We sell motion kits online to small machine builders, and they keep asking for a servo motor that matches our drive. I want a 400 W AC servo motor with its power and encoder cables attached: 3000 rpm rated, 5000 rpm maximum, 1.27 N m continuous at 40 °C and 3.82 N m peak. The drive gives 230 V three-phase, 2.6 A continuous and 7.8 A peak, and reads a 5 V incremental encoder with 2500 pulses. It needs no brake. Plan on 40,000 a year. Factory cost should stay under €60, because we sell at about €180.

It has to drop into existing machines. That means a 50 h7 spigot 3 mm high, four M5 bolts on a 70 mm circle put in from the motor side, and the shaft axis 30 mm above the base. The shaft is plain, 14 h6, 26 mm usable, with its tip 31 mm from the mounting face and an M4 thread in the end. It must take 245 N sideways at the middle of that length and 98 N along it, with 20,000 hours of bearing life at rated speed. Motors sit side by side at 70 mm pitch. Keep the body within 140 mm behind the mounting face, nothing rigid more than 55 mm above the axis, and the whole thing under 1.7 kg. Cogging should stay below 2% of rated torque. The body must be IP65. The cables need at least 200 mm free length and end in the drive's 4.2 mm pitch plugs, four-way and twelve-way.

Returns are what kill us. Parcels get dropped, so it has to survive a 1 m drop in its carton. People lift motors by the cable, so each cable must take a 50 N pull without disturbing anything inside. Support always asks for a photo of the rating label, so make it big enough to read on a phone.

## Design

**What the shaft and drive ask for**

1. **Torque.** 400 W at 3000 rpm is 400 / 314 = 1.27 N m. With 2.6 A available, the motor needs about 0.5 N m/A. Peak torque sets the stack length: 53 mm would give 3.85 N m by estimate, under 1% over the target before bearing and seal drag. The stack is therefore 59 mm long, for 3.85 × 59 / 53 = 4.29 N m, and the constant becomes 0.56 N m/A. At 5000 rpm that gives a line voltage of √3 × 0.56 × 524 / 3 = 169 V, 61 V below the drive's 230 V. The winding's drop under load comes on top.

2. **Side load.** The 245 N acts 18 mm in front of the mounting face. The bearing centres lie 9 and 98 mm behind it. The rear bearing carries 245 × 27 / 89 = 74 N and the front one 319 N.

**Fitting between neighbours**

3. **Cables leave on top.** The body is 62.6 mm wide, so a 70 mm pitch leaves 7.4 mm between motors. A side outlet for the 7.8 mm power cable cannot fit there. The cable box stands 19 mm above the housing, 49 mm above the axis.

4. **Corner reliefs run the full length of the housing.** The M5 bolts sit 24.75 mm out each way, and the reliefs begin at 20.3 and 19 mm. An 8.5 mm cap head clears the wall by 0.2 mm, but a knurled one (8.72 mm) by only 0.09 mm before paint and extrusion tolerance. The reliefs must go deeper.

5. **The encoder sits directly on the shaft.** A separate encoder with a coupling would add about 20 mm and take the 129 mm body past 140 mm. A bought hollow-shaft unit on an 8 mm stub avoids that. A flat 0.3 mm stainless spring stops its body turning and lets it follow run-out.

**Getting the torque from 2.6 A**

6. **Twelve separate teeth, eight poles.** In a one-piece stator the wire would have to enter through about 1 mm between the tooth shoes. Separate teeth are wound from outside, 46 turns each in nested layers, then closed into a ring and laser-welded. Four coils in series make 4 × 0.45 = 1.80 ohms a phase, so copper loss at rated current is 3 × 2.6² × 1.80 = 37 W with cold windings, and more when they are warm.

7. **0.5 mm electrical steel.** Four pole pairs at 50 rev/s give 200 Hz. Thinner sheet would cut iron loss, but the cost aim decides for 0.5 mm.

8. **Sixteen NdFeB arcs with parallel orientation.** Radially oriented arcs would come out near 4.1 N m at peak by estimate, 8% over 3.82 instead of 12%. The arcs are glued and wrapped in 0.2 mm of glass tape, leaving a 0.4 mm air gap. At 5000 rpm a 6.1 g magnet pulls 22 N. Eight in a row put 8 × 22 / 2π = 28 N into 5.8 mm² of tape, or 5 MPa; such tape stands several hundred.

9. **Two magnet rows, 7.5° apart.** Cogging repeats every 15°, so the rows largely cancel. The price is about 3% of torque (cos 15° electrical).

**Bearings, housing and heat**

10. **The front bearing sits in the flange.** The 319 N goes straight into the machine. A bearing in the housing would send it through the joint's register and its four M3 screws. The 6202 is locked both ways, by shoulders, a circlip and a bevelled ring, so a drop on the shaft end meets a positive stop in either direction. The 6000 at the rear floats under a 40 N wave washer.

11. **Shaft in C45.** The highest bending stress is at the 14.5 mm grinding relief: 74 N × 85 mm / 300 mm³ = 21 MPa. Tripled for the notch it is 63 MPa, and C45 endures about 250 MPa. The seal track is induction hardened.

12. **Extruded aluminium housing.** A cast one with 1° draft would need 1.6 mm a side turned out of its 91 mm long bore. Steel would add about 0.4 kg and take the motor to 2.1 kg. The stator is 0.08 mm tight in the bore. At 180 °C the bore grows 0.20 mm, so the stator drops in with 0.12 mm to spare.

**Keeping spray out and cable pull off the joints**

13. **Seals.** A lip seal closes the shaft and O-rings close both housing joints. Moulded gaskets under cover and box stand 2.2 mm high in 1.65 mm grooves, a 25% squeeze. A bush seals the power cable and a grommet the encoder cable.

14. **Each cable carries a crimped hexagon ferrule.** Its seat stops twist. Pull on the encoder cable bears on the outlet's roof. Pull on the power cable passes through the bush and slip washer into the gland screw. The power cores run unbroken through a rubber-lined window to the connection board and the earth screw, so there is no joint in the box. The earth core is the slackest.

15. **Plugs.** They are not watertight, so the tails must carry them out of the spray. The encoder plug gets a two-shot overmould that holds cores and jacket. The power plug gets a single shot over its rear lugs and 27 mm of jacket, at the price of another mould. Left bare, a pull on the plug would load its crimped contacts. One of them is the earth, without which a fault can make the body live. In a row of motors the neighbour hides the label on the housing, so a second print is folded round this overmould's tail as a flag.

**How each piece is made**

- Flange, rear shield, cover: die-cast A380, then machined. 40,000 a year pays for dies. Draft is mostly 1.5 to 3°, with 0.4 mm stock on turned faces.
- Housing: 6063 extrusion, sawn, bored, tapped and painted. Its section must stay constant.
- Shaft: turned, hardened and ground. Balance rings: turned brass.
- Laminations: progressive die, interlocked by half-sheared pegs.
- Insulators: moulded PBT-GF30, one shape for both stator ends.
- Box, gland screw, encoder outlet: moulded PA6-GF30. Overmoulds: TPU.
- Gaskets and grommets: compression-moulded NBR.
- Encoder spring: stamped 301. Board sleeve and labels: die-cut PET. Connection board: four-layer FR4.
- Bought: bearings, encoder, magnets, wire, glass tape, slot liner film, pins, shaft seal, O-rings, retaining rings, washers, gland bush, ferrules, earth lug, cables, plugs, contacts, screws.

**Order of assembly**

1. Insulate and wind the teeth, close and weld the ring, solder on the board, varnish.
2. Shrink the stator into the housing with retaining compound.
3. Fit grommet and cable box, then solder the phases through the open rear end.
4. Build the rotor, bandage it, balance it and magnetise it.
5. Bond the front bearing into the flange, fit the rotor and guide both into the stator.
6. Screw the earth lug to the rear shield, then close the shield.
7. Press in the shaft seal.
8. Hold the rotor with direct current, set the encoder to zero and tighten it.
9. Plug in the encoder lead, then close the cover on its gasket.
10. Fit the plugs, overmould both, test and label.

For service, four screws free the cover. The cover then hangs on 70 mm of cores, so the lead unplugs by hand.

**Check against the brief**

| Target | Verdict |
|---|---|
| 1.27 N m at 2.6 A | To be tested. 0.56 × 2.6 = 1.46, before drag |
| 3.82 N m at 7.8 A | To be tested. Estimate 4.29 before bearing and seal drag, 12% over |
| Continuous duty at 40 °C | To be tested, with 37 W of copper loss cold and more when warm |
| 5000 rpm | To be tested. The bandage allows it; the winding's inductance must be worked out first |
| Cogging under 2% | To be tested. Estimate 1.6% |
| Shaft loads, 20,000 h | Met by calculation for shaft and raceways. With preload the 6202 sees about 440 N: (7650 / 440)³ million turns is 29,000 h. Grease life in the warm motor is still to be worked out |
| Flange, shaft, plugs, encoder signal | Sizes met: spigot 49.98 × 3 mm, 5.5 mm holes on 70 mm, axis at 30 mm, shaft 13.995 × 26 mm, tip at 31 mm, M4, 4.2 mm plugs, 2500 pulses at 5 V. Open: bolt heads (point 4), and the buyer must confirm pin order and wire-saving commutation |
| 140 mm long, 55 mm high, 70 mm pitch | Met: 129, 49 and 62.7 mm with label. The flexible encoder cable loops higher |
| 1.7 kg | To be weighed with varnish and paint. Estimate: 1.60 kg of pieces and 0.05 kg of cable make 1.65 kg |
| 200 mm cables | Met: about 265 and 345 mm |
| IP65 body | To be tested |
| 50 N pull, 1 m drop | To be tested. The carton has yet to be designed |
| Readable label | To be tested. 43 × 27.5 mm, on one side of the housing and as a flag at the power plug |
| €60 | Not costed; quotes are needed before dies are ordered. Extruded housing, 0.5 mm sheet, outside-wound teeth, shared insulator and standard bearings serve it |

Weak spots: there is no temperature sensor, so protection relies on the drive's heat model. The heat run must show that it trips before the class B slot film passes 130 °C; otherwise a sensor must go in. The longer stack leaves only about 50 g below the mass limit.

design.py (build123d, millimetres) builds the pieces and their assembly, and ends with product, the parts list, where each made piece names the folder of its shop programs. Its other words: bodies: what moves as one, the first standing still; joins: how the copies of a body hold; joints: a tree, each at 0 in the pose drawn; cables: drawn only; order: each copy with the way it comes from, and how far; show: about six seconds of the product at work; yearly: how many are made in a year; spec: the ratings, loads, sizes and flows of such a product; drives: what moves each axis. Part 1 of 2:

FILE: design.py
"""AC servo motor, 400 W, 3000 rpm, shaft height 30, with power and encoder pigtails.

Pieces on the motor's axis have z along it, toward the rear, and y upward.
Sizes that end in _Z are depths behind the mounting face.
"""
import functools
import math

from build123d import *


# ---- Frame ----------------------------------------------------------------------------------------
SHAFT_HEIGHT = 30
HALF_WIDTH, SIDE_R, EAR_R = 31.3, 200, 4  # the two sides are crowned
RELIEF_X, RELIEF_Y, RELIEF_R = 20.3, 19, 5.5  # corner reliefs that clear the mounting bolts
EAR_T, HOUSING_Z, SHIELD_Z, COVER_Z, BODY_LENGTH = 6.5, 8, 99, 106, 129
BOLT_CIRCLE, BOLT_HOLE, SPIGOT_D, SPIGOT_H = 70, 5.5, 49.98, 3  # 60 mm servo flange for four M5 bolts, spigot 50 h7
SIDE_SCREWS = [(x, y) for x in (27, -27) for y in (16, -16)]  # flange screws and cover screws
SHIELD_SCREWS = [(x, y) for x in (16, -16) for y in (25.5, -25.5)]
SCREW_SLOT_W, SCREW_SLOT_DEPTH = 6.4, 3.8
DRAFT, CORE_DRAFT, STOCK = 1.5, 3, 0.4  # die castings: outside, inside, machining stock
LEAD_IN = 0.5
PITCH = {2.5: 0.45, 3: 0.5, 4: 0.7}
CLEARANCE = {2.5: 2.9, 3: 3.4}
FRONT_BORE, REAR_BORE, REGISTER_H, REGISTER_PLAY = 54.92, 54, 3.5, 0.03  # 0.08 tight on the stator cold, 0.04 hot
CORD, GROOVE_W, GROOVE_DEPTH, GROOVE_AT = 1, 1.4, 0.77, 0.9  # O-rings on both registers
FLANGE_THREAD, SHIELD_THREAD, SHIELD_GRIP, SHIELD_COUNTERBORE = 9, 8, 3, 6.1
WINDOW_Z, WINDOW, CORE_Z = 92.8, (11, 4), 93.25  # lead window under the cable box, and where the cores pass it
LINING_L, LINING_WALL, LINING_LIP, LINING_GRIP = 3.2, 0.8, (1, 0.3), 0.2  # its rubber grommet
EARTH_R, EARTH_ANGLE = 20.3, 254  # earth screw inside the rear shield
GASKET_W, GASKET_H, GASKET_GROOVE_W, GASKET_GROOVE_DEPTH = 1.2, 2.2, 1.8, 1.65  # moulded gaskets of NBR, 50 Shore A, squeezed by 25%

# ---- Shaft, bearings and seal ---------------------------------------------------------------------
TIP_Z, TIP_D, TIP_LENGTH, TIP_THREAD, CENTRE_D = -31, 13.995, 26, 15, 5.6  # shaft end 14 h6, tapped M4, with a 60 degree centre
MARKS, MARK_FROM, MARK_TO, MARK_DEPTH = 3, 4.3, 6.2, 0.2  # three marks in the end face
SEAL_D, SEAL_W, TRACK_D = 29, 5, 14.95  # the track is 15 h11, so that the bearing passes without scoring it
FRONT_BEARING, FRONT_BEARING_Z = (15, 35, 11), 3.5  # 6202-2RS
REAR_BEARING, REAR_BEARING_Z = (10, 26, 8), 94  # 6000-2RS
SEAT_FIT, FRONT_BOND, REAR_SLIDE = 0.005, 0.02, 0.01  # k5 on the shaft; the front outer ring is bonded, the rear one floats
CREEP_RING_Z = 97  # an O-ring in the rear seat keeps the floating ring from turning
CLIP_T, CLIP_D, CLIP_BEVEL, CLIP_GROOVE_D, CLIP_RELIEF = 1.5, 37, 15, 37.8, 0.3  # bevelled ring for a 35 bore: it wedges the bearing home
CIRCLIP_T, CIRCLIP_GROOVE_D, CIRCLIP_GROOVE_W = 1, 14.3, 1.1  # DIN 471 15 x 1
FRONT_BOSS_Z, REAR_BOSS_Z, WAVE_GAP = 17.6, 93.5, 1.3
COLLAR_D, CORE_D, CORE_FIT, NECK_D = 19, 16, 0.04, 13
STUB_D, STUB_Z, STUB_THREAD, STUB_CENTRE_D = 7.99, 119, 7.5, 4.2  # encoder stub
RELIEF_W, RELIEF_DEPTH = 1.2, 0.25  # wheel run-outs at the ground shoulders

# ---- Stator and rotor: 12 slots, 8 poles, 46 turns a tooth, 0.56 N m/A warm --------------
STACK_Z, STACK, SHEET = 24, 59, 0.5
END_STACK, END_STEP, END_YOKE_W, END_D, SKIRT_PLAY = 2.5, 0.9, 9.2, 53.6, 0.05  # the end sheets stand back for the insulators' skirts
SHEETS, END_SHEETS = round(STACK / SHEET), round(END_STACK / SHEET)
SLOTS, POLES = 12, 8
STATOR_D, STATOR_BORE = 55, 31
TOOTH_W, SHOE_W, SHOE_TIP, SHOE_ROOT, YOKE_FACE = 4.4, 7, 15.75, 16.3, 24
KEY_AT, KEY_R, WELD_GROOVE_R = 26, 0.5, 0.5
INTERLOCK_D, INTERLOCK_H, INTERLOCK_FIT, TOOTH_INTERLOCKS = 1, 0.25, 0.02, [(19, 0), (25.5, 0)]  # half-sheared pegs
FILM, LINER_LAP, LINER_EAR = 0.2, 2, 4.5
WIRE, LAYERS, COIL_OHMS = 0.63, (11, 11, 10, 8, 5, 1), 0.45  # 0.56 of copper in its thickest grade 2 enamel; the layers nest
SADDLE_H, SADDLE_R, INNER_CHEEK_H, OUTER_CHEEK_H, CHEEK_GAP = 1.2, 1, 3.6, 4.6, 0.1
POST_AT, POST_W, POST_H = 25.1, 2.2, 5.4
PIN_D, PIN_LENGTH, PIN_FOOT, PIN_AT, PIN_PLAY = 1, 6, 1.6, (24.85, 2.7), 0.05
BOARD_D, BOARD_BORE, BOARD_T, PIN_HOLE = 53, 33, 1.6, 1.4
LEAD_PAD_R, LEAD_PAD_ANGLES, LEAD_HOLE = 18.2, (120, 150, 180), 1.2
SLEEVE_W, SLEEVE_REACH = 9, 2.5  # it reaches so far behind the board
ROTOR_CORE_D, RIB_W, RIB_H, CORE_HOLES_AT, CLOCKING_HOLE = 23.7, 0.8, 0.6, 10, 1.5
MAGNET_T, MAGNET_ARC, MAGNET_L, GLUE_LINE, BANDAGE_T = 3, 40, 29, 0.05, 0.2
STAGGER = 180 / math.lcm(SLOTS, POLES)  # the two halves of the rotor stand half a cogging period apart
RING_D, RING_T = 27, 2.5

# ---- Encoder and cover ----------------------------------------------------------------------------
COVER_X, COVER_Y, TOWER_X, TOWER_Y = 23.6, 21.4, 20.2, 29.6  # the cover's cross-shaped rim
ROOM_X, ROOM_Y, ARM_X, ARM_Y = 21.2, 19, 10, 26.8  # its room, which leaves the shield's screws outside the seal
LIP_PLAY, LIP_W, LIP_H, SHIELD_WEB, POCKET_DEPTH = 0.2, 1.7, 1.6, 6.2, 3.4  # the shield's pilot lip, web and pockets
COVER_DRAFT, COVER_END_T = 2, 2.2
FIN_YS, FIN_W, FIN_X, FIN_LAND, LUG_T = (-8.7, -2.9, 2.9, 8.7), 2.2, 30.4, 4.5, 4.5
PLUG_HOLE = 10.8  # the lead plug passes it
ENCODER_D, ENCODER_Z, ENCODER_H = 35, 110, 14.5
HUB_D, HUB_Z, HUB_WEB, HUB_PROUD, HUB_AF, SOCKET = 12, 107.5, 2, 1.6, 10, (9.4, 4.2)
LEAD_PLUG_L, LEAD_PITCH, LEAD_ROWS, JACKET_END = 7, 1.25, 1.8, -3.7
SPRING_Z, SPRING_T, SPRING_EAR_AT, ENCODER_FOOT_AT = 109, 0.3, 21.5, 14.5
SPRING_FRAME, SPRING_ARM_W, SPRING_RING, SPRING_BRACE_W = 34.8, 0.7, (14, 21), 4.5
OUTLET_Z, OUTLET_W, OUTLET_FRONT, OUTLET_REAR, OUTLET_H, OUTLET_WALL = 114, 27, 7, 14, 8.5, 1.6
OUTLET_SCREW_X, OUTLET_SCREW_Y, OUTLET_THREAD = 16.6, 3.5, 6
OUTLET_LUG_R, OUTLET_LUG_T, OUTLET_LUG_FLARE = 2.8, 1.6, 30
GROMMET_FLANGE, GROMMET_T, GROMMET_L, GROMMET_GRIP = (16, 11.8), 1.5, 3.2, 0.8  # it seals radially, 15% tight in the cover
SIGNAL_FERRULE, FERRULE_PLAY = (8, 5), 0.2  # across flats and length of the sleeve that is crimped on the jacket

# ---- Cable box: x across, y toward the rear, z up from the housing ---------------------------------
BOX_Z, BOX_L, BOX_W, BOX_NOSE_W, BOX_BEVEL, BOX_H, BOX_REAR_H = 77, 22, 38, 23, 6.5, 19, 13.8
CHAMBER_W, CHAMBER_L, CHAMBER_R, RIM_W = 19.4, 14.5, 1.5, 0.9
PEG_AT, PEG_D, PEG_L, PEG_HOLE = (13.9, 3.9), 1.9, 1.5, 2.05  # two pegs locate the box on the housing
BOX_SCREW_X, BOX_SCREW_Y, BOX_GRIP, BOX_THREAD = 15.4, 8, 11.5, 5.2
GLAND_H, GLAND_BOSS_D, GLAND_BOSS_L, GLAND_BLEND, GLAND_AF, GLAND_HEAD_T = 9.3, 17, 11, 0.7, 14.8, 2.5
GLAND_THREAD, GLAND_PITCH, GLAND_THREAD_L, BUSH_D, BUSH_L = 12, 1, 6.3, 10.8, 5
GLAND_GAP, BUSH_SQUEEZE, SLIP_WASHER_T, POWER_FERRULE = 0.3, 0.2, 0.5, (9.1, 3)
PLASTIC_DRAFT = 1
LUG_T_EARTH, LUG_RISE, LOCK_WASHER_T = 0.8, 45, 0.4
CORE_AT, POWER_JACKET_END = 1.3, 5  # the four power cores lie in a square

# ---- Label, cables and plugs ----------------------------------------------------------------------
LABEL_Z, LABEL_L, LABEL_H, LABEL_T = 27, 43, 27.5, 0.1
POWER_D, SIGNAL_D, POWER_CORE_D, SIGNAL_CORE_D = 7.8, 6.2, 1.5, 0.9
CONTACT_PITCH, PLUG_WALL, PLUG_L, PLUG_H = 4.2, 0.6, 23.9, 9.6  # Mini-Fit Jr 5559 plug housing, 4.2 pitch
PLUG_LUG_H, PLUG_LUG_OUT, PLUG_LUG_T, PLUG_RAIL_Y, PLUG_RAIL_H = 1.2, 0.8, 1.3, 13, 0.65
CONTACT_WALL_Y, CONTACT_WALL_T, CONTACT_END = 10, 3, 20
SHELL_Y, SHELL_L, SHELL_WALL, TAIL_L = 17, 34, 2.3, 14
INNER_W, INNER_H, INNER_L, FAN_L = 25.6, 7.8, 24, 13  # first shot round the fan of cores and the jacket's end
POWER_SHELL_L, POWER_TAIL_D, FLAG_NECK = 20, 11, 10  # the power plug's overmould, and the flag folded round its tail

# ---- Worked out from the above --------------------------------------------------------------------
HOUSING_L = SHIELD_Z - HOUSING_Z
SHIELD_T = COVER_Z - SHIELD_Z
COVER_L = BODY_LENGTH - COVER_Z
STACK_END = STACK_Z + STACK
STACK_MIDDLE = STACK_Z + STACK / 2
SECTOR = 360 / SLOTS
MAGNET_R = ROTOR_CORE_D / 2 + GLUE_LINE
FRONT_BEARING_END = FRONT_BEARING_Z + FRONT_BEARING[2]
REAR_BEARING_END = REAR_BEARING_Z + REAR_BEARING[2]
BOARD_Z = STACK_END + POST_H
COIL_FROM, COIL_TO, FORMER_W = SHOE_ROOT + FILM, YOKE_FACE - FILM, TOOTH_W + 2 * FILM
MOUNTING_HOLES = [(x * BOLT_CIRCLE / 8**0.5, y * BOLT_CIRCLE / 8**0.5) for x in (1, -1) for y in (1, -1)]
SPRING_EARS = [(0, SPRING_EAR_AT), (0, -SPRING_EAR_AT)]
ENCODER_FEET = [(ENCODER_FOOT_AT, 0), (-ENCODER_FOOT_AT, 0)]
BOX_SCREWS = [(BOX_SCREW_X, BOX_SCREW_Y), (-BOX_SCREW_X, BOX_SCREW_Y)]
BOX_PEGS = [(side * PEG_AT[0], PEG_AT[1]) for side in (1, -1)]
OUTLET_SCREWS = [(OUTLET_SCREW_X, OUTLET_SCREW_Y), (-OUTLET_SCREW_X, OUTLET_SCREW_Y)]
SOCKET_FLOOR = ENCODER_D / 2 - 3.5
LEAD_WAYS = [((k - 2.5) * LEAD_PITCH, row * LEAD_ROWS / 2) for row in (1, -1) for k in range(6)]
ON_Z = (Align.CENTER, Align.CENTER, Align.MIN)


def slope(degrees):
    return math.tan(math.radians(degrees))


def polar(radius, degrees):
    return radius * math.cos(math.radians(degrees)), radius * math.sin(math.radians(degrees))


EARTH_AT = polar(EARTH_R, EARTH_ANGLE)
# The drafted top of the cover, with its origin under the encoder cable.
COVER_TOP = Plane((0, TOWER_Y - (OUTLET_Z - COVER_Z) * slope(COVER_DRAFT), OUTLET_Z - COVER_Z), (-1, 0, 0), (0, 1, slope(COVER_DRAFT)))


# ---- Sketches and hole features that several pieces share ------------------------------------------
def half_section(points):
    """Half of a round body's section from (radius, z) corners; a third number rounds that corner."""
    with BuildSketch(Plane.XZ) as section:
        Polygon(*[p[:2] for p in points], align=None)
        for r, z, radius in (p for p in points if len(p) == 3):
            fillet(section.vertices().sort_by_distance((r, z))[0], radius)
    return section.sketch


def drafted(outline, z, height, degrees):
    """The outline drawn from the level z over height; it narrows by the draft angle, or widens if that is negative."""
    root = Plane((0, 0, z), (1, 0, 0), (0, 0, height))
    with BuildPart() as prism:
        extrude(Pos(0, 0, z) * outline, abs(height), dir=root.z_dir)
        draft(faces().filter_by(Axis.Z, reverse=True), root, degrees)
    return prism.part


def drill_depth(size, thread):
    """Full-diameter depth of the tap drill under a blind thread."""
    return thread + 1.6 * PITCH[size]


def tapped_hole(size, thread):
    """A blind tapped hole that goes down from z = 0, with its countersink and drill point."""
    core, depth = (size - PITCH[size]) / 2, drill_depth(size, thread)
    with BuildPart() as hole:
        revolve(half_section([(0, 0), (size / 2 + 0.2, 0), (size / 2, -0.2), (size / 2, -thread), (core, -thread),
                              (core, -depth), (0, -depth - core * slope(20))]), Axis.Z)
    return hole.part


def crowned_square():
    half_edge = HALF_WIDTH - SIDE_R + math.sqrt(SIDE_R**2 - SHAFT_HEIGHT**2)
    with BuildSketch() as square:
        with BuildLine():
            for side in (1, -1):
                ThreePointArc((side * half_edge, -SHAFT_HEIGHT), (side * HALF_WIDTH, 0), (side * half_edge, SHAFT_HEIGHT))
                Line((half_edge, side * SHAFT_HEIGHT), (-half_edge, side * SHAFT_HEIGHT))
        make_face()
    return square.sketch


def body_outline():
    """The outline of housing and shields: the crowned square less its four corner reliefs."""
    with BuildSketch() as outline:
        add(crowned_square())
        with GridLocations(2 * RELIEF_X + 30, 2 * RELIEF_Y + 30, 2, 2):
            RectangleRounded(30, 30, RELIEF_R, mode=Mode.SUBTRACT)
        fillet([v for v in outline.vertices() if abs(v.Y) > SHAFT_HEIGHT - 0.1 or abs(v.X) > 29], 0.8)
    return outline.sketch


def cross(wide_x, wide_y, tall_x, tall_y, outer_r, inner_r):
    """Two crossed rectangles, given by their half sizes, with rounded corners."""
    with BuildSketch() as outline:
        Rectangle(2 * wide_x, 2 * wide_y)
        Rectangle(2 * tall_x, 2 * tall_y)
        fillet([v for v in outline.vertices() if abs(v.X) < wide_x - 0.1 and abs(v.Y) < tall_y - 0.1], inner_r)
        fillet([v for v in outline.vertices() if abs(v.X) > wide_x - 0.01 or abs(v.Y) > tall_y - 0.01], outer_r)
    return outline.sketch


def cover_room(inset=0):
    return cross(ROOM_X - inset, ROOM_Y - inset, ARM_X - inset, ARM_Y - inset, 4 - inset, 3.5 + inset)


def chamber_plan(inset=0):
    with BuildSketch() as plan:
        RectangleRounded(CHAMBER_W - 2 * inset, CHAMBER_L - 2 * inset, CHAMBER_R - inset)
    return plan.sketch


def gasket(plan, inset):
    """A moulded ring whose inside follows plan(inset). It is stretched over its groove's inner wall, and stays there."""
    with BuildPart() as ring:
        with BuildSketch():
            add(plan(inset - GASKET_W))
            add(plan(inset), mode=Mode.SUBTRACT)
        extrude(amount=GASKET_H, dir=(0, 0, 1))
        fillet([edge for face in faces().filter_by(Axis.Z) for edge in face.edges()], 0.5)
    return ring.part


def ferrule(sizes, cable):
    """A sleeve as crimped on its cable's jacket."""
    with BuildPart() as sleeve:
        with BuildSketch():
            RegularPolygon(sizes[0] / 2, 6, major_radius=False)
            Circle(cable / 2, mode=Mode.SUBTRACT)
        extrude(amount=sizes[1])
    return sleeve.part


def clip_flank(radius):
    """Depth of the bevel that the front bearing's retaining ring and its groove share."""
    return FRONT_BEARING_END + CLIP_T - (radius - FRONT_BEARING[1] / 2 + 0.2) * slope(CLIP_BEVEL)


def ribbed_pockets(inner, outer, mouth, floor, first_rib):
    """Six cored pockets in a ring, with ribs between them."""
    with BuildSketch() as ring:
        Circle(outer)
        Circle(inner, mode=Mode.SUBTRACT)
        with PolarLocations((inner + outer) / 2, 6, start_angle=first_rib):
            Rectangle(outer - inner + 2, 1.8, mode=Mode.SUBTRACT)
        fillet([v for v in ring.vertices() if abs(v.Y) > 0.01], 1.6)
    with BuildPart() as pockets:
        for sector in ring.faces():
            add(drafted(sector, mouth, floor - mouth, CORE_DRAFT))
        fillet(edges().filter_by_position(Axis.Z, floor - 0.01, floor + 0.01), 0.9)
    return pockets.part


def register(bore, root, way):
    """Corners of a shield's register with its O-ring groove, from the joint face at root to its tip."""
    r, floor = (bore - REGISTER_PLAY) / 2, (bore - REGISTER_PLAY) / 2 - GROOVE_DEPTH
    steps = [(r, 0), (r, GROOVE_AT), (floor, GROOVE_AT), (floor, GROOVE_AT + GROOVE_W), (r, GROOVE_AT + GROOVE_W),
             (r, REGISTER_H - LEAD_IN), (r - LEAD_IN, REGISTER_H)]
    return [(radius, root + way * step) for radius, step in steps]


# ---- Front flange: origin in the mounting face -----------------------------------------------------
@functools.cache
def flange_casting():
    with BuildSketch() as plate:
        add(crowned_square())
        fillet(vertices(), EAR_R)
    with BuildSketch() as slots:
        with Locations([(x + math.copysign(4, x), y) for x, y in SIDE_SCREWS]):
            SlotCenterToCenter(8, SCREW_SLOT_W)
    with BuildPart() as casting:
        add(drafted(plate.sketch, EAR_T, -EAR_T - STOCK, DRAFT))
        add(drafted(body_outline(), EAR_T, HOUSING_Z + STOCK - EAR_T, DRAFT))
        # spigot, register and bearing boss
        nose, face, rim, top = -SPIGOT_H - STOCK, HOUSING_Z + STOCK, HOUSING_Z + REGISTER_H + STOCK, FRONT_BOSS_Z + STOCK
        revolve(half_section([(0, nose), (25.3, nose), (25.5, -STOCK), (25.5, 2), (28, 2), (28, face), (27.8, rim), (20.6, rim),
                              (20.3, top), (0, top)]), Axis.Z)
        # cored bores and pockets
        revolve(half_section([(0, nose), (14.25, nose), (13.95, 1.6, 0.8), (12, 1.6), (12.1, 3.9), (16.7, 3.9, 0.8), (17.3, top), (0, top)]),
                Axis.Z, mode=Mode.SUBTRACT)
        add(ribbed_pockets(20.7, 25.1, rim, 2.2, 0), mode=Mode.SUBTRACT)
        # open counterbores for the screw heads
        for slot in slots.faces():
            add(drafted(slot, SCREW_SLOT_DEPTH, -SCREW_SLOT_DEPTH - 1, -CORE_DRAFT), mode=Mode.SUBTRACT)
    return casting.part


def make_front_flange():
    seal, seat, groove = SEAL_D / 2, (FRONT_BEARING[1] + FRONT_BOND) / 2, CLIP_GROOVE_D / 2
    with BuildPart() as flange:
        add(flange_casting())
        # turned from the front: mounting face, spigot and seal seat
        revolve(half_section([(45, 0), (SPIGOT_D / 2, 0), (SPIGOT_D / 2, LEAD_IN - SPIGOT_H), (SPIGOT_D / 2 - LEAD_IN, -SPIGOT_H),
                              (seal + 0.3, -SPIGOT_H), (seal, 0.3 - SPIGOT_H), (seal, SEAL_W - SPIGOT_H), (0, SEAL_W - SPIGOT_H), (0, -5), (45, -5)]),
                Axis.Z, mode=Mode.SUBTRACT)
        # turned from the rear: joint face, register, bearing seat and ring groove
        tip = HOUSING_Z + REGISTER_H
        revolve(half_section([(45, HOUSING_Z), *register(FRONT_BORE, HOUSING_Z, 1), (20.9, tip), (20.9, 20), (45, 20)]), Axis.Z, mode=Mode.SUBTRACT)
        revolve(half_section([(22, FRONT_BOSS_Z), (seat + LEAD_IN, FRONT_BOSS_Z), (seat, FRONT_BOSS_Z - LEAD_IN), (seat, clip_flank(seat)),
                              (groove, clip_flank(groove)), (groove, FRONT_BEARING_END - CLIP_RELIEF), (seat, FRONT_BEARING_END - CLIP_RELIEF),
                              (seat, FRONT_BEARING_Z), (15, FRONT_BEARING_Z), (15, FRONT_BEARING_Z - 0.3), (0, FRONT_BEARING_Z - 0.3), (0, 20), (22, 20)]),
                Axis.Z, mode=Mode.SUBTRACT)
        with Locations(MOUNTING_HOLES):
            Hole(BOLT_HOLE / 2)
        with Locations(SIDE_SCREWS):
            Hole(CLEARANCE[3] / 2)
    return flange.part


# ---- Housing: origin in its front face -------------------------------------------------------------
def make_housing():
    front, rear, shoulder = FRONT_BORE / 2, REAR_BORE / 2, STACK_END - END_STACK - HOUSING_Z
    top = Plane((0, SHAFT_HEIGHT, -HOUSING_Z), (1, 0, 0), (0, 1, 0))
    with BuildPart() as housing:
        extrude(body_outline(), HOUSING_L, dir=(0, 0, 1))
        # shrink seat with a shoulder for the stator, and lead-ins for the O-rings
        revolve(half_section([(0, 0), (front + 0.3, 0), (front, 0.6), (front, shoulder), (rear, shoulder), (rear, HOUSING_L - 0.6),
                              (rear + 0.3, HOUSING_L), (0, HOUSING_L)]), Axis.Z, mode=Mode.SUBTRACT)
        with Locations([Location((x, y, 0), (180, 0, 0)) for x, y in SIDE_SCREWS]):
            add(tapped_hole(3, FLANGE_THREAD), mode=Mode.SUBTRACT)
        with Locations([(x, y, HOUSING_L) for x, y in SHIELD_SCREWS]):
            add(tapped_hole(3, SHIELD_THREAD), mode=Mode.SUBTRACT)
        with Locations([top.location * Pos(x, -BOX_Z - y) for x, y in BOX_SCREWS]):
            add(tapped_hole(2.5, BOX_THREAD), mode=Mode.SUBTRACT)
        # holes for the box's pegs, and the lead window
        with Locations([top.location * Pos(x, -BOX_Z - y) for x, y in BOX_PEGS]):
            Hole(PEG_HOLE / 2, PEG_L + 0.5)
        with BuildSketch(top):
            with Locations((0, -WINDOW_Z)):
                SlotOverall(*WINDOW)
        extrude(amount=-6, mode=Mode.SUBTRACT)
    return housing.part


@functools.cache
def shield_casting():
    rim, boss, floor = -REGISTER_H - STOCK, REAR_BOSS_Z - SHIELD_Z - STOCK, REAR_BEARING_END + WAVE_GAP - SHIELD_Z - STOCK
    with BuildPart() as casting:
        add(drafted(body_outline(), -STOCK, SHIELD_T + STOCK, DRAFT))
        revolve(half_section([(0, boss), (16, boss), (16.1, rim), (27.3, rim), (27.5, -STOCK), (0, -STOCK)]), Axis.Z)
        add(ribbed_pockets(16.2, 24.5, rim, POCKET_DEPTH, 0), mode=Mode.SUBTRACT)
        # seat for the earth lug, across the corner of one pocket
        with BuildSketch(mode=Mode.PRIVATE) as seat:
            with Locations(Location(polar(EARTH_R, EARTH_ANGLE - 2), EARTH_ANGLE)):
                Rectangle(10.4, 8.4)
        add(drafted(seat.sketch, POCKET_DEPTH, -POCKET_DEPTH, CORE_DRAFT))
        # the gasket's groove, whose inner wall rises as the cover's pilot lip
        bed = SHIELD_T - GASKET_GROOVE_DEPTH
        add(drafted(cover_room(LIP_PLAY - GASKET_GROOVE_W), bed, GASKET_GROOVE_DEPTH, -CORE_DRAFT), mode=Mode.SUBTRACT)
        add(drafted(cover_room(LIP_PLAY), bed, GASKET_GROOVE_DEPTH + LIP_H, DRAFT))
        add(drafted(cover_room(LIP_PLAY + LIP_W), SHIELD_WEB, SHIELD_T + LIP_H - SHIELD_WEB, -CORE_DRAFT), mode=Mode.SUBTRACT)
        revolve(half_section([(0, boss), (12.75, boss), (12.25, floor, 0.8), (7, floor), (6.8, SHIELD_WEB), (0, SHIELD_WEB)]), Axis.Z, mode=Mode.SUBTRACT)
        # pads for the encoder spring
        with BuildSketch(mode=Mode.PRIVATE) as pad:
            RectangleRounded(6.6, 7.4, 1.5)
        with Locations([(x, y + math.copysign(0.6, y)) for x, y in SPRING_EARS]):
            add(drafted(pad.sketch, SHIELD_WEB, SPRING_Z - SHIELD_Z - SHIELD_WEB, CORE_DRAFT))
        # cored counterbores
        with BuildSketch(Plane.XY.offset(SHIELD_GRIP)):
            with Locations(SHIELD_SCREWS):
                Circle(SHIELD_COUNTERBORE / 2)
        extrude(amount=SHIELD_T - SHIELD_GRIP, taper=-CORE_DRAFT, mode=Mode.SUBTRACT)
    return casting.part


def make_rear_shield():
    seat, boss, floor = (REAR_BEARING[1] + REAR_SLIDE) / 2, REAR_BOSS_Z - SHIELD_Z, REAR_BEARING_END + WAVE_GAP - SHIELD_Z
    with BuildPart() as shield:
        add(shield_casting())
        revolve(half_section([(45, 0), *register(REAR_BORE, 0, -1), (16.4, -REGISTER_H), (16.4, -8), (45, -8)]), Axis.Z, mode=Mode.SUBTRACT)
        revolve(half_section([(18, boss), (seat + LEAD_IN, boss), (seat, boss + LEAD_IN), (seat, floor), (0, floor), (0, -8), (18, -8)]),
                Axis.Z, mode=Mode.SUBTRACT)
        with Locations((0, 0, CREEP_RING_Z - SHIELD_Z)):
            Cylinder(seat + GROOVE_DEPTH, GROOVE_W, mode=Mode.SUBTRACT)
        with Locations(SHIELD_SCREWS):
            Hole(CLEARANCE[3] / 2)
        with Locations(*SIDE_SCREWS, EARTH_AT):
            Hole(3 / 2)
        with Locations(SPRING_EARS):
            Hole(2.5 / 2)
    return shield.part


# ---- Encoder cover: origin in its rim --------------------------------------------------------------
def cover_hollow():
    with BuildPart() as hollow:
        add(drafted(cover_room(), 0, COVER_L - COVER_END_T, COVER_DRAFT + 0.2))
        fillet(faces().sort_by(Axis.Z)[-1].edges(), 1)
    return hollow.part


def plug_window(reach=1):
    """Lead for the plug's hole, formed by a slide."""
    with BuildSketch() as opening:
        Circle(PLUG_HOLE / 2 - 0.8)
    with BuildPart() as window:
        with Locations(COVER_TOP):
            add(drafted(opening.sketch, -4, 4 + reach, -6))
    return window.part


@functools.cache
def cover_casting():
    wall_end = COVER_X - COVER_L * slope(COVER_DRAFT)
    with BuildPart() as casting:
        add(drafted(cross(COVER_X, COVER_Y, TOWER_X, TOWER_Y, 2, 0.8), 0, COVER_L, COVER_DRAFT))
        fillet(faces().sort_by(Axis.Z)[-1].edges(), 0.8)
        with BuildPart(mode=Mode.PRIVATE) as fins:
            with BuildSketch():
                with GridLocations(2 * FIN_X - 9, FIN_YS[1] - FIN_YS[0], 2, len(FIN_YS)):
                    RectangleRounded(9, FIN_W + 0.4, 1.2)
            extrude(amount=COVER_L - 1, taper=DRAFT)
            with BuildSketch(Plane.XZ):
                Polygon((-FIN_X - 1, 0), (FIN_X + 1, 0), (FIN_X + 1, FIN_LAND - 2), (wall_end - 0.5, COVER_L - 1.5), (0.5 - wall_end, COVER_L - 1.5),
                        (-FIN_X - 1, FIN_LAND - 2), align=None)
            extrude(amount=15, both=True, mode=Mode.INTERSECT)
        add(fins.part)
        with BuildSketch():
            with Locations([(x - math.copysign(1.1, x), y) for x, y in SIDE_SCREWS]):
                RectangleRounded(8.8, 6, 1.5)
        extrude(amount=LUG_T, taper=DRAFT)
        add(cover_hollow(), mode=Mode.SUBTRACT)
        # cored corners, outside the seal; the upper ones are lower, and leave a thick roof for the outlet's threads
        for x, y in SHIELD_SCREWS:
            height = 4.2 if y > 0 else 6.2
            with BuildSketch(mode=Mode.PRIVATE) as corner:
                with Locations((x - math.copysign(0.6, x), math.copysign(ROOM_Y + 1.7 + height / 2, y))):
                    RectangleRounded(5.8, height, 1.2)
            add(drafted(corner.sketch, 0, 16.5, COVER_DRAFT), mode=Mode.SUBTRACT)
        add(plug_window(), mode=Mode.SUBTRACT)
    return casting.part


def make_encoder_cover():
    with BuildPart() as cover:
        add(cover_casting())
        with Locations(SIDE_SCREWS):
            Hole(CLEARANCE[3] / 2)
        with Locations([COVER_TOP.location * Pos(x, y) for x, y in OUTLET_SCREWS]):
            add(tapped_hole(2.5, OUTLET_THREAD), mode=Mode.SUBTRACT)
        with Locations(COVER_TOP):  # the grommet's seat
            CounterSinkHole(PLUG_HOLE / 2, PLUG_HOLE / 2 + 0.3, 5, 90)
    return cover.part


def make_cover_gasket():
    return gasket(cover_room, LIP_PLAY)


# ---- Shaft and rotor: the shaft's origin lies in the mounting face ---------------------------------
SHAFT_JOURNALS = [  # diameter, from, to; the core's seat is knurled, the others are ground
    (TIP_D, TIP_Z, TIP_Z + TIP_LENGTH),
    (TRACK_D, TIP_Z + TIP_LENGTH + 1.2, FRONT_BEARING_Z - CIRCLIP_GROOVE_W),
    (FRONT_BEARING[0] + SEAT_FIT, FRONT_BEARING_Z, FRONT_BEARING_END - RELIEF_W),
    (CORE_D + CORE_FIT, STACK_Z - RING_T, STACK_END + RING_T + 1),
    (REAR_BEARING[0] + SEAT_FIT, REAR_BEARING_Z + RELIEF_W, REAR_BEARING_END + 0.5),
    (STUB_D, REAR_BEARING_END + 2.5, STUB_Z),
]


def make_shaft():
    journals = [(d / 2, a, b) for d, a, b in SHAFT_JOURNALS]
    (tip, _, tip_end), (track, track_from, track_to), (front, front_from, front_to) = journals[:3]
    (core, core_from, core_to), (rear, rear_from, rear_to), (stub, stub_from, _) = journals[3:]
    collar, neck, groove, cut = COLLAR_D / 2, NECK_D / 2, CIRCLIP_GROOVE_D / 2, RELIEF_DEPTH
    with BuildPart() as shaft:
        revolve(half_section([
            (0, TIP_Z), (tip - LEAD_IN, TIP_Z), (tip, TIP_Z + LEAD_IN), (tip, tip_end),
            (track, track_from), (track, track_to), (groove, track_to), (groove, front_from), (front, front_from),
            (front, front_to), (front - cut, front_to), (front - cut, FRONT_BEARING_END), (collar, FRONT_BEARING_END),
            (collar, core_from), (core, core_from), (core, core_to), (neck, core_to + 3),
            (neck, REAR_BEARING_Z), (rear - cut, REAR_BEARING_Z), (rear - cut, rear_from), (rear, rear_from),
            (rear, rear_to), (stub, stub_from), (stub, STUB_Z - LEAD_IN), (stub - LEAD_IN, STUB_Z), (0, STUB_Z)]), Axis.Z)
        # tapped ends with 60 degree centres
        for z, turn, size, thread, mouth in ((TIP_Z, 180, 4, TIP_THREAD, CENTRE_D), (STUB_Z, 0, 3, STUB_THREAD, STUB_CENTRE_D)):
            with Locations(Location((0, 0, z), (turn, 0, 0))):
                add(tapped_hole(size, thread), mode=Mode.SUBTRACT)
                Cone(0, mouth / 2, mouth / 2 / slope(30), align=(Align.CENTER, Align.CENTER, Align.MAX), mode=Mode.SUBTRACT)
        with BuildSketch(Plane.XY.offset(TIP_Z)):
            with PolarLocations((MARK_FROM + MARK_TO) / 2, MARKS, start_angle=90):
                SlotCenterToCenter(MARK_TO - MARK_FROM, 2 * MARK_DEPTH)
        extrude(amount=0.9 * MARK_DEPTH, taper=45, mode=Mode.SUBTRACT)
    return shaft.part


ROTOR_INTERLOCKS = [polar(CORE_HOLES_AT, angle) for angle in range(45, 360, 90)]


def lamination(outline, interlocks, parting=False):
    """One sheet. Its pegs are pressed into the next sheet in the die; the last of a pack is pierced instead, so that the packs part."""
    with BuildPart() as sheet:
        extrude(outline, SHEET, dir=(0, 0, 1))
        with Locations(interlocks):
            Cylinder(INTERLOCK_D / 2, SHEET if parting else INTERLOCK_H, align=ON_Z, mode=Mode.SUBTRACT)
        if not parting:
            with Locations([(x, y, SHEET) for x, y in interlocks]):
                Cylinder((INTERLOCK_D + INTERLOCK_FIT) / 2, INTERLOCK_H, align=ON_Z)
    return sheet.part


def rotor_outline():
    """Ribs space the magnets. Two packs, face to face on the press tool's pins, stand apart by twice the angle of the clocking holes."""
    with BuildSketch() as outline:
        Circle(ROTOR_CORE_D / 2)
        with PolarLocations(ROTOR_CORE_D / 2, POLES, start_angle=180 / POLES):
            RectangleRounded(2 * RIB_H, RIB_W, 0.3)
        Circle(CORE_D / 2, mode=Mode.SUBTRACT)
        with PolarLocations(CORE_HOLES_AT, 2, start_angle=STAGGER / 2):
            Circle(CLOCKING_HOLE / 2, mode=Mode.SUBTRACT)
    return outline.sketch


def make_rotor_lamination():
    return lamination(rotor_outline(), ROTOR_INTERLOCKS)


def make_rotor_parting_lamination():
    return lamination(rotor_outline(), ROTOR_INTERLOCKS, parting=True)


def make_magnet():
    with BuildPart() as magnet:
        with BuildSketch(Plane.XZ.rotated((0, 0, -MAGNET_ARC / 2))):
            with Locations((MAGNET_R, 0)):
                Rectangle(MAGNET_T, MAGNET_L, align=Align.MIN)
        revolve(axis=Axis.Z, revolution_arc=MAGNET_ARC)
    return magnet.part


def make_bandage():
    with BuildPart() as bandage:
        with BuildSketch():
            Circle(MAGNET_R + MAGNET_T + BANDAGE_T)
            Circle(MAGNET_R + MAGNET_T, mode=Mode.SUBTRACT)
        extrude(amount=STACK / 2, both=True)
    return bandage.part


def make_balance_ring():
    with BuildPart() as ring:
        with BuildSketch():
            Circle(RING_D / 2)
            Circle(CORE_D / 2, mode=Mode.SUBTRACT)
        extrude(amount=RING_T)
        chamfer(edges().filter_by(GeomType.CIRCLE), 0.3)
    return ring.part


# ---- Stator: origins on the motor's axis, the tooth along x -----------------------------
def tooth_outline(step=0):
    """One T of yoke and tooth, with a rib on one edge, a groove on the other and half a weld groove on each.
    An end sheet stands back all round except at the bore, and has none of these and no shoe."""
    bore, half, yoke = STATOR_BORE / 2, TOOTH_W / 2 - step, YOKE_FACE + step
    if step:
        outer, tip, shoe = END_D / 2, half, []
        joint = [(yoke, END_YOKE_W / 2), (math.sqrt(outer**2 - END_YOKE_W**2 / 4), END_YOKE_W / 2)]
    else:
        outer, tip, shoe = STATOR_D / 2, SHOE_W / 2, [(SHOE_TIP, SHOE_W / 2), (SHOE_ROOT, half)]
        joint = [(yoke, yoke * slope(SECTOR / 2)), polar(outer, SECTOR / 2)]
    flank = [(math.sqrt(bore**2 - tip**2), tip), *shoe, (yoke, half), *joint]
    with BuildSketch() as outline:
        with BuildLine():
            for side in (1, -1):
                Polyline([(x, side * y) for x, y in flank])
            for (x, y), radius in ((flank[-1], outer), (flank[0], bore)):
                ThreePointArc((x, y), (radius, 0), (x, -y))
        make_face()
        fillet([v for v in outline.vertices() if abs(abs(v.Y) - half) < 0.01], 0.4)
        if not step:
            with Locations(polar(KEY_AT, SECTOR / 2)):
                Circle(KEY_R)
            with Locations(polar(KEY_AT, -SECTOR / 2)):
                Circle(KEY_R + 0.02, mode=Mode.SUBTRACT)
            with Locations(polar(outer, SECTOR / 2), polar(outer, -SECTOR / 2)):
                Circle(WELD_GROOVE_R, mode=Mode.SUBTRACT)
    return outline.sketch


def make_stator_lamination():
    return lamination(tooth_outline(), TOOTH_INTERLOCKS)


def make_end_lamination():
    return lamination(tooth_outline(END_STEP), TOOTH_INTERLOCKS)


def make_parting_lamination():
    return lamination(tooth_outline(END_STEP), TOOTH_INTERLOCKS, parting=True)


def slot_middle(x, inside=0):
    """A point by the plane between two teeth, so far inside it."""
    return x, x * slope(SECTOR / 2) - inside / math.cos(math.radians(SECTOR / 2))


def make_tooth_insulator():
    rim, nose, flank = BOARD_D / 2, STATOR_BORE / 2 + 0.2, TOOTH_W / 2
    toe, heel = (math.sqrt(nose**2 - 3.9**2), 3.9), polar(rim, SECTOR / 2 - math.degrees((KEY_R + 0.4) / rim))  # the heel clears the next tooth's rib
    with BuildPart() as insulator:
        # saddle under the coil's head
        with BuildSketch(Plane.YZ.offset(COIL_FROM - 0.3)):
            Rectangle(FORMER_W, SADDLE_H, align=(Align.CENTER, Align.MIN))
            fillet(vertices().group_by(Axis.Y)[-1], SADDLE_R)
        extrude(amount=COIL_TO - COIL_FROM + 0.6)
        # inner cheek, and the outer one, which fills the tooth's sector
        for face, back, corner, height in (((COIL_FROM, toe[1]), nose, toe, INNER_CHEEK_H), (slot_middle(COIL_TO, CHEEK_GAP), rim, heel, OUTER_CHEEK_H)):
            with BuildSketch(mode=Mode.PRIVATE) as cheek:
                with BuildLine():
                    Polyline(corner, face, (face[0], -face[1]), (corner[0], -corner[1]))
                    ThreePointArc(corner, (back, 0), (corner[0], -corner[1]))
                make_face()
            add(drafted(cheek.sketch, 0, height, 0.6))
        # skirts that locate it on the end sheets, cover their corners and reach under the slot liners
        back, yoke, end = flank - END_STEP + SKIRT_PLAY, YOKE_FACE + END_STEP - SKIRT_PLAY, END_YOKE_W / 2 + SKIRT_PLAY
        with BuildSketch() as skirts:
            Polygon((nose, back), (yoke, back), (yoke, end), (math.sqrt(rim**2 - end**2), end), heel, slot_middle(YOKE_FACE, CHEEK_GAP),
                    (YOKE_FACE, flank), (SHOE_ROOT, flank), (SHOE_ROOT, toe[1]), toe, align=None)
            fillet(skirts.vertices().sort_by_distance((yoke, back))[0], 0.4)
            mirror(about=Plane.XZ)
        extrude(amount=END_STACK - 0.1, dir=(0, 0, -1))
        # post that the board rests on, and holes for the terminal pins
        with Locations((POST_AT, 0, OUTER_CHEEK_H)):
            Box(POST_W, POST_W, POST_H - OUTER_CHEEK_H, align=ON_Z)
        with Locations([(PIN_AT[0], side * PIN_AT[1], PIN_FOOT) for side in (1, -1)]):
            Cylinder((PIN_D + PIN_PLAY) / 2, OUTER_CHEEK_H, align=ON_Z, mode=Mode.SUBTRACT)
    return insulator.part


def make_slot_liner():
    """A channel of film along the tooth's flank, centred on the stack. After winding, its long flap is folded right over the coil
    and laps the short one; the flap's ears stand between the coil heads. Two films lie between neighbouring phases."""
    def flap(x, films):
        return slot_middle(x, 0.03 + films * FILM)

    flank, lap = TOOTH_W / 2, SHOE_ROOT + LINER_LAP
    with BuildPart() as liner:
        with BuildSketch():
            Polygon(flap(lap, 1.1), flap(SHOE_ROOT, 1.1), (SHOE_ROOT, flank), (YOKE_FACE, flank), flap(YOKE_FACE, 0), flap(SHOE_ROOT, 0), flap(SHOE_ROOT, 1),
                    flap(COIL_TO, 1), (COIL_TO, flank + FILM), (COIL_FROM, flank + FILM), flap(COIL_FROM, 2.1), flap(lap, 2.1), align=None)
            fillet(vertices().group_by(Axis.Y)[1], FILM)
            fillet(vertices().group_by(Axis.Y)[0], 2 * FILM)
        extrude(amount=STACK / 2, both=True)
        with BuildSketch():
            Polygon(flap(COIL_FROM + 0.1, 1), flap(COIL_TO - 0.1, 1), flap(COIL_TO - 0.1, 0), flap(COIL_FROM + 0.1, 0), align=None)
        extrude(amount=STACK / 2 + LINER_EAR, both=True)
    return liner.part


def coil_build(layer):
    return WIRE * (1 + layer * math.sin(math.radians(60)))


def make_coil():
    """Nested layers of wire, centred on the stack; the outer ones shorten where the slot narrows. One ridge for each turn that shows."""
    with BuildPart() as coil:
        for layer, (turns, covered) in enumerate(zip(LAYERS, (*LAYERS[1:], 0))):
            build, start = coil_build(layer), COIL_TO - 0.025 - layer % 2 * WIRE / 2
            for count in filter(None, (covered, *[1] * (turns - covered))):
                with BuildPart():
                    with BuildSketch(Plane.YZ.offset(start)):
                        RectangleRounded(FORMER_W + 2 * build, STACK + 2 * (SADDLE_H + build), SADDLE_R + build)
                    extrude(amount=-count * WIRE)
                    chamfer([edge for face in faces().filter_by(Axis.X) for edge in face.edges()], 0.3 * WIRE)
                start -= count * WIRE
        with BuildSketch(Plane.YZ):
            RectangleRounded(FORMER_W, STACK + 2 * SADDLE_H, SADDLE_R)
        extrude(amount=YOKE_FACE, mode=Mode.SUBTRACT)
    return coil.part


def make_terminal_pin():
    with BuildPart() as pin:
        Cylinder(PIN_D / 2, PIN_LENGTH, align=ON_Z)
        chamfer(edges().filter_by(GeomType.CIRCLE), 0.2)
    return pin.part


TOOTH_ANGLES = [LEAD_PAD_ANGLES[0] + (k + 1.5) * SECTOR for k in range(SLOTS)]
PIN_PLACES = [tuple(Vector(PIN_AT[0], side * PIN_AT[1]).rotate(Axis.Z, angle))[:2] for angle in TOOTH_ANGLES for side in (-1, 1)]
LEAD_PADS = [polar(LEAD_PAD_R, angle) for angle in LEAD_PAD_ANGLES]


def make_connection_board():
    with BuildPart() as board:
        with BuildSketch():
            Circle(BOARD_D / 2)
            Circle(BOARD_BORE / 2, mode=Mode.SUBTRACT)
            with Locations(PIN_PLACES):
                Circle(PIN_HOLE / 2, mode=Mode.SUBTRACT)
            with Locations(LEAD_PADS):
                Circle(LEAD_HOLE / 2, mode=Mode.SUBTRACT)
        extrude(amount=BOARD_T)
    return board.part


def make_board_sleeve():
    """A closed ring of film between the board's rim and the housing."""
    with BuildPart() as sleeve:
        with BuildSketch():
            Circle(BOARD_D / 2 + FILM)
            Circle(BOARD_D / 2, mode=Mode.SUBTRACT)
        extrude(amount=SLEEVE_W)
    return sleeve.part


# ---- Encoder spring, cable box and outlets ---------------------------------------------------------
def spring_outline():
    """A stiff cross in a square of thin arms. Four arms lead to the ears and four to the encoder's feet: they bend under run-out,
    and take torque along their length."""
    outer, inner = SPRING_FRAME / 2, SPRING_FRAME / 2 - SPRING_ARM_W
    with BuildSketch() as outline:
        Rectangle(SPRING_FRAME, SPRING_FRAME)
        chamfer(vertices(), 1.5)
        with BuildSketch(mode=Mode.SUBTRACT) as windows:
            Rectangle(2 * inner, 2 * inner)
            Circle(SPRING_RING[1] / 2, mode=Mode.SUBTRACT)
            for angle in (45, -45):
                Rectangle(2 * SPRING_FRAME, SPRING_BRACE_W, rotation=angle, mode=Mode.SUBTRACT)
            with GridLocations(ENCODER_FOOT_AT + outer - 2.8, 0, 2, 1):
                Rectangle(outer - ENCODER_FOOT_AT + 2.8, 5.6, mode=Mode.SUBTRACT)
            fillet(windows.vertices(), 0.5)
        Circle(SPRING_RING[0] / 2, mode=Mode.SUBTRACT)
        with GridLocations(0, 2 * outer + 1, 1, 2):
            Rectangle(4, 2)
        with Locations(SPRING_EARS):
            RectangleRounded(9, 6, 2)
        fillet([v for v in outline.vertices() if abs(abs(v.X) - 2) < 0.01], 0.4)
        with Locations(SPRING_EARS):
            SlotOverall(5, CLEARANCE[2.5], mode=Mode.SUBTRACT)  # slots for trimming the electrical zero
        with Locations(ENCODER_FEET):
            Circle(CLEARANCE[2.5] / 2, mode=Mode.SUBTRACT)
    return outline.sketch


def make_encoder_spring():
    with BuildPart() as spring:
        extrude(spring_outline(), SPRING_T)
    return spring.part


def box_roof(drop):
    """Side view of all that lies above the box's falling roof, lowered by drop."""
    with BuildSketch(Plane.YZ) as above:
        with BuildLine():
            Line((-1, BOX_H - drop), (BOX_BEVEL - 1, BOX_H - drop))
            TangentArc((BOX_BEVEL - 1, BOX_H - drop), (BOX_L + 1, BOX_REAR_H - 0.6 - drop), tangent=(1, 0))
            Polyline((BOX_L + 1, BOX_REAR_H - 0.6 - drop), (BOX_L + 1, 25), (-1, 25), (-1, BOX_H - drop))
        make_face()
    return above.sketch


GLAND_MOUTH = Plane((0, -GLAND_BOSS_L, GLAND_H), (1, 0, 0), (0, 1, 0))
BUSH_SEAT = GLAND_THREAD_L - GLAND_GAP + SLIP_WASHER_T + (1 - BUSH_SQUEEZE) * BUSH_L
BOX_THREAD_L = GLAND_THREAD_L + 0.5


def gland_bore():
    """Thread, bush seat, hexagonal seat for the ferrule, and throat."""
    major = GLAND_THREAD / 2
    section = half_section([(0, 0), (major + 0.2, 0), (major, 0.3), (major, BOX_THREAD_L), (BUSH_D / 2 + 0.05, BOX_THREAD_L + 0.3), (BUSH_D / 2, BUSH_SEAT),
                            (POWER_D / 2 + 0.15, BUSH_SEAT), (POWER_D / 2 + 0.05, GLAND_BOSS_L + 4), (0, GLAND_BOSS_L + 4)])
    with BuildPart() as bore:
        revolve(GLAND_MOUTH * section, Axis(GLAND_MOUTH.origin, GLAND_MOUTH.z_dir))
        with BuildSketch(GLAND_MOUTH.offset(BUSH_SEAT)):
            RegularPolygon((POWER_FERRULE[0] + FERRULE_PLAY) / 2, 6, major_radius=False)
        extrude(amount=POWER_FERRULE[1], taper=PLASTIC_DRAFT)
    return bore.part

def make_cable_box():
    nose, half, chamber = BOX_NOSE_W / 2, BOX_W / 2, (0, BOX_L / 2)
    with BuildPart() as box:
        with BuildSketch():
            Polygon((-nose, 0), (nose, 0), (half, BOX_BEVEL), (half, BOX_L), (-half, BOX_L), (-half, BOX_BEVEL), align=None)
            fillet(vertices(), 1.2)
        extrude(amount=BOX_H + 1, taper=PLASTIC_DRAFT)
        extrude(box_roof(0), half + 1, both=True, mode=Mode.SUBTRACT)
        for side in (1, -1):
            extrude(Pos(side * (nose + 0.3), 0, 0) * box_roof(1.2), half, dir=(side, 0, 0), mode=Mode.SUBTRACT)
        # soft edges: round the two shoulders where they meet the drafted walls, then all round the roof
        for shoulders, least_draft in ((True, 0.01), (False, -0.01)):
            tops = [face for face in faces() if face.normal_at().Z > 0.5 and (abs(face.center().X) > nose) == shoulders]
            walls = [edge for face in faces() if least_draft < face.normal_at().Z < 0.1 for edge in face.edges()]
            fillet([edge for face in tops for edge in face.edges() if edge in walls], 0.4)
        # chamber and the pockets in the ears
        with BuildPart(mode=Mode.PRIVATE) as rooms:
            with BuildSketch():
                with Locations(chamber):
                    add(chamber_plan())
                with Locations([(math.copysign(BOX_SCREW_X, x), 16.2) for x, _ in BOX_SCREWS]):
                    RectangleRounded(3.8, 8, 1)
            extrude(amount=BOX_H, taper=PLASTIC_DRAFT)
            extrude(box_roof(2.2), nose, both=True, mode=Mode.SUBTRACT)
            for side in (1, -1):
                extrude(Pos(side * nose, 0, 0) * box_roof(3.4), half, dir=(side, 0, 0), mode=Mode.SUBTRACT)
        add(rooms.part, mode=Mode.SUBTRACT)
        # the gasket's groove and the pegs
        with BuildSketch():
            with Locations(chamber):
                add(chamber_plan(-RIM_W - GASKET_GROOVE_W))
                add(chamber_plan(-RIM_W), mode=Mode.SUBTRACT)
        extrude(amount=GASKET_GROOVE_DEPTH, mode=Mode.SUBTRACT)
        with Locations(BOX_PEGS):
            Cylinder(PEG_D / 2, PEG_L, align=(Align.CENTER, Align.CENTER, Align.MAX))
        chamfer(edges().group_by(Axis.Z)[0], 0.3)
        # gland boss
        with BuildPart(GLAND_MOUTH, mode=Mode.PRIVATE) as boss:
            with BuildSketch(GLAND_MOUTH):
                Circle(GLAND_BOSS_D / 2 - 0.25)
            extrude(amount=GLAND_BOSS_L + 1, taper=-PLASTIC_DRAFT)
            fillet(edges().sort_by(Axis.Y)[0], 0.6)
        add(boss.part)
        fillet([e for e in edges(Select.NEW) if e.length > GLAND_BOSS_D], GLAND_BLEND)
        add(gland_bore(), mode=Mode.SUBTRACT)
        # screw holes; their counterbores open to the front corners at the top
        for x, y in BOX_SCREWS:
            with Locations((x, y, 0)):
                Cone(CLEARANCE[2.5] / 2 + 0.12, CLEARANCE[2.5] / 2, BOX_GRIP, align=ON_Z, mode=Mode.SUBTRACT)
            with Locations((x, y, BOX_GRIP)):
                Cone(2.45, 2.55, BOX_H - BOX_GRIP, align=ON_Z, mode=Mode.SUBTRACT)
            with BuildSketch(Plane.XY.offset(BOX_GRIP + 3)):
                with Locations((x + math.copysign(2.8, x), y - 1)):
                    Rectangle(6, 4.4, rotation=math.copysign(20, -x))
            extrude(amount=4, taper=-PLASTIC_DRAFT, mode=Mode.SUBTRACT)
    return box.part


def make_box_gasket():
    return gasket(chamber_plan, -RIM_W)


def make_lead_grommet():
    """Lines the housing's window; origin under its lip."""
    with BuildPart() as grommet:
        with BuildSketch():
            SlotOverall(*[size + 2 * lip for size, lip in zip(WINDOW, LINING_LIP)])
        extrude(amount=LINING_WALL)
        with BuildSketch():
            SlotOverall(*[size + LINING_GRIP for size in WINDOW])
        extrude(amount=-LINING_L)
        chamfer(faces().sort_by(Axis.Z)[0].edges(), 0.3)
        with BuildSketch():
            SlotOverall(*[size - 2 * LINING_WALL for size in WINDOW])
        extrude(amount=LINING_L, both=True, mode=Mode.SUBTRACT)
    return grommet.part


def make_gland_screw():
    """Origin under its octagonal head; the shank runs along +z, and its thread is moulded."""
    with BuildPart() as screw:
        Cylinder(GLAND_THREAD / 2, GLAND_THREAD_L, align=ON_Z)
        chamfer(faces().sort_by(Axis.Z)[-1].edges(), 0.7)
        with BuildSketch():
            RegularPolygon(GLAND_AF / 2, 8, major_radius=False)
        extrude(amount=-GLAND_HEAD_T, taper=PLASTIC_DRAFT)
        chamfer(faces().sort_by(Axis.Z)[0].edges(), 0.3)
        with Locations((0, 0, -GLAND_HEAD_T)):
            Cone(POWER_D / 2 + 0.1, POWER_D / 2 + 0.25, GLAND_HEAD_T + GLAND_THREAD_L, align=ON_Z, mode=Mode.SUBTRACT)
            with PolarLocations(6.1, 8):
                Cylinder(0.65, 1.5, align=ON_Z, mode=Mode.SUBTRACT)
    return screw.part


def make_slip_washer():  # it keeps the gland screw from twisting the bush
    with BuildPart() as washer:
        Cylinder(BUSH_D / 2 - 0.15, SLIP_WASHER_T, align=ON_Z)
        Hole(POWER_D / 2 + 0.1)
    return washer.part


def make_power_ferrule():
    return ferrule(POWER_FERRULE, POWER_D)


def make_signal_ferrule():
    return ferrule(SIGNAL_FERRULE, SIGNAL_D)


def make_gland_bush():
    with BuildPart() as bush:
        with BuildSketch():
            Circle(BUSH_D / 2)
            Circle(POWER_D / 2, mode=Mode.SUBTRACT)
        extrude(amount=BUSH_L)
    return bush.part


def outlet_side(inset):
    """Side view of the outlet's hood, smaller by inset: a leaning front, a flat top and a round back."""
    top, front, rear = OUTLET_H - inset, inset - OUTLET_FRONT, OUTLET_REAR - inset
    with BuildSketch(Plane.YZ) as side:
        with BuildLine():
            Polyline((rear - 0.05, 1.2), (rear, 0), (front, 0), (front + top * slope(3), top), (4, top))
            TangentArc((4, top), (rear - 0.05, 1.2), tangent=(1, 0))
        make_face()
    return side.sketch


def outlet_plan(inset):
    with BuildSketch() as plan:
        with Locations((0, (OUTLET_REAR - OUTLET_FRONT) / 2)):
            RectangleRounded(OUTLET_W - 2 * inset, OUTLET_FRONT + OUTLET_REAR - 2 * inset - 0.2, 2.5 - inset)
    return plan.sketch


def make_encoder_outlet():
    """Origin on the cover, under the cable; y toward the rear, z up."""
    with BuildPart() as outlet:
        extrude(outlet_plan(0), OUTLET_H + 1, taper=PLASTIC_DRAFT)
        extrude(outlet_side(0), OUTLET_W, both=True, mode=Mode.INTERSECT)
        with BuildSketch():
            # ears that widen toward the hood
            (out, half), root = polar(OUTLET_LUG_R, 90 - OUTLET_LUG_FLARE), OUTLET_W / 2 - 1
            ear = [(root, half + (OUTLET_SCREW_X + out - root) * slope(OUTLET_LUG_FLARE)), (OUTLET_SCREW_X + out, half)]
            with Locations([Location((0, OUTLET_SCREW_Y), turn) for turn in (0, 180)]):
                Polygon(*[(x, -y) for x, y in ear], *ear[::-1], align=None)
            with Locations(OUTLET_SCREWS):
                Circle(OUTLET_LUG_R)
        extrude(amount=OUTLET_LUG_T, taper=PLASTIC_DRAFT)
        with BuildPart(mode=Mode.PRIVATE) as room:
            extrude(outlet_plan(OUTLET_WALL), OUTLET_H, taper=PLASTIC_DRAFT)
            extrude(outlet_side(OUTLET_WALL), OUTLET_W, both=True, mode=Mode.INTERSECT)
            Cone(SIGNAL_FERRULE[0] / 2 + 1.9, SIGNAL_FERRULE[0] / 2 + 2.1, OUTLET_H, align=ON_Z, mode=Mode.SUBTRACT)
        add(room.part, mode=Mode.SUBTRACT)
        # seats of the grommet's flange and of the ferrule, which takes pull and twist of the cable
        with BuildSketch():
            SlotOverall(*[size + 0.4 for size in GROMMET_FLANGE])
        extrude(amount=GROMMET_T - 0.2, mode=Mode.SUBTRACT)
        with BuildSketch():
            RegularPolygon(SIGNAL_FERRULE[0] / 2 + FERRULE_PLAY, 6, major_radius=False)
        extrude(amount=GROMMET_T + SIGNAL_FERRULE[1], taper=PLASTIC_DRAFT, mode=Mode.SUBTRACT)
        Cone(SIGNAL_D / 2 + 0.25, SIGNAL_D / 2 + 0.1, OUTLET_H, align=ON_Z, mode=Mode.SUBTRACT)
        with Locations(OUTLET_SCREWS):
            Hole(CLEARANCE[2.5] / 2)
    return outlet.part


def make_outlet_grommet():
    """Origin under its flange. Its plug is squeezed between the cover's hole and the cable."""
    with BuildPart() as grommet:
        Cylinder((PLUG_HOLE + GROMMET_GRIP) / 2, GROMMET_L, align=(Align.CENTER, Align.CENTER, Align.MAX))
        chamfer(faces().sort_by(Axis.Z)[0].edges(), 0.6)
        with BuildSketch():
            SlotOverall(*GROMMET_FLANGE)
        extrude(amount=GROMMET_T)
        Hole(SIGNAL_D / 2)
    return grommet.part


def make_label():
    """Origin on the crown of the housing's side; it faces +z and is long in y."""
    with BuildPart() as label:
        with BuildSketch(Plane.XY.offset(-1)):
            RectangleRounded(LABEL_H, LABEL_L, 1.5)
        extrude(amount=2)
        with BuildSketch(Plane.XZ):
            with Locations(Location((0, -SIDE_R), 180)):
                Circle(SIDE_R + LABEL_T)
                Circle(SIDE_R, mode=Mode.SUBTRACT)
        extrude(amount=LABEL_L, both=True, mode=Mode.INTERSECT)
    return label.part


# ---- Plugs: origin in the mating face, y toward the cable ------------------------------------------
def plug_width(columns):
    return columns * CONTACT_PITCH + 2 * PLUG_WALL


def contact_places(columns):
    return [((column - (columns - 1) / 2) * CONTACT_PITCH, row * CONTACT_PITCH / 2) for row in (1, -1) for column in range(columns)]


def plug_outside(columns):
    width = plug_width(columns)
    with BuildPart() as housing:
        with BuildSketch(Plane.XZ):
            Rectangle(width, PLUG_H)
            chamfer(vertices().group_by(Axis.Y)[0], 0.6)
        extrude(amount=-PLUG_L)
        # ramp for the mating latch, rear lugs and rails
        with BuildSketch(Plane.YZ):
            with Locations((0.3, PLUG_H / 2)):
                Polygon((0, 0), (4.2, 0), (4.2, 1.4), (2.4, 1.4), align=None)
        extrude(amount=1.7, both=True)
        for side in (1, -1):
            with Locations((side * (width / 2 + PLUG_LUG_OUT - 0.6), PLUG_L - PLUG_LUG_T / 2, 0)):
                Box(1.2, PLUG_LUG_T, PLUG_H)
            with Locations([(side * (width / 2 + PLUG_LUG_OUT - 1.3), PLUG_L - PLUG_LUG_T / 2, z * (PLUG_H + PLUG_LUG_H - 0.6) / 2) for z in (1, -1)]):
                Box(2.6, PLUG_LUG_T, PLUG_LUG_H + 0.6)
            with Locations((side * (width / 2 - 0.5), (PLUG_RAIL_Y + PLUG_L) / 2, -PLUG_H / 2)):
                Box(1, PLUG_L - PLUG_RAIL_Y, 2 * PLUG_RAIL_H)
    return housing.part
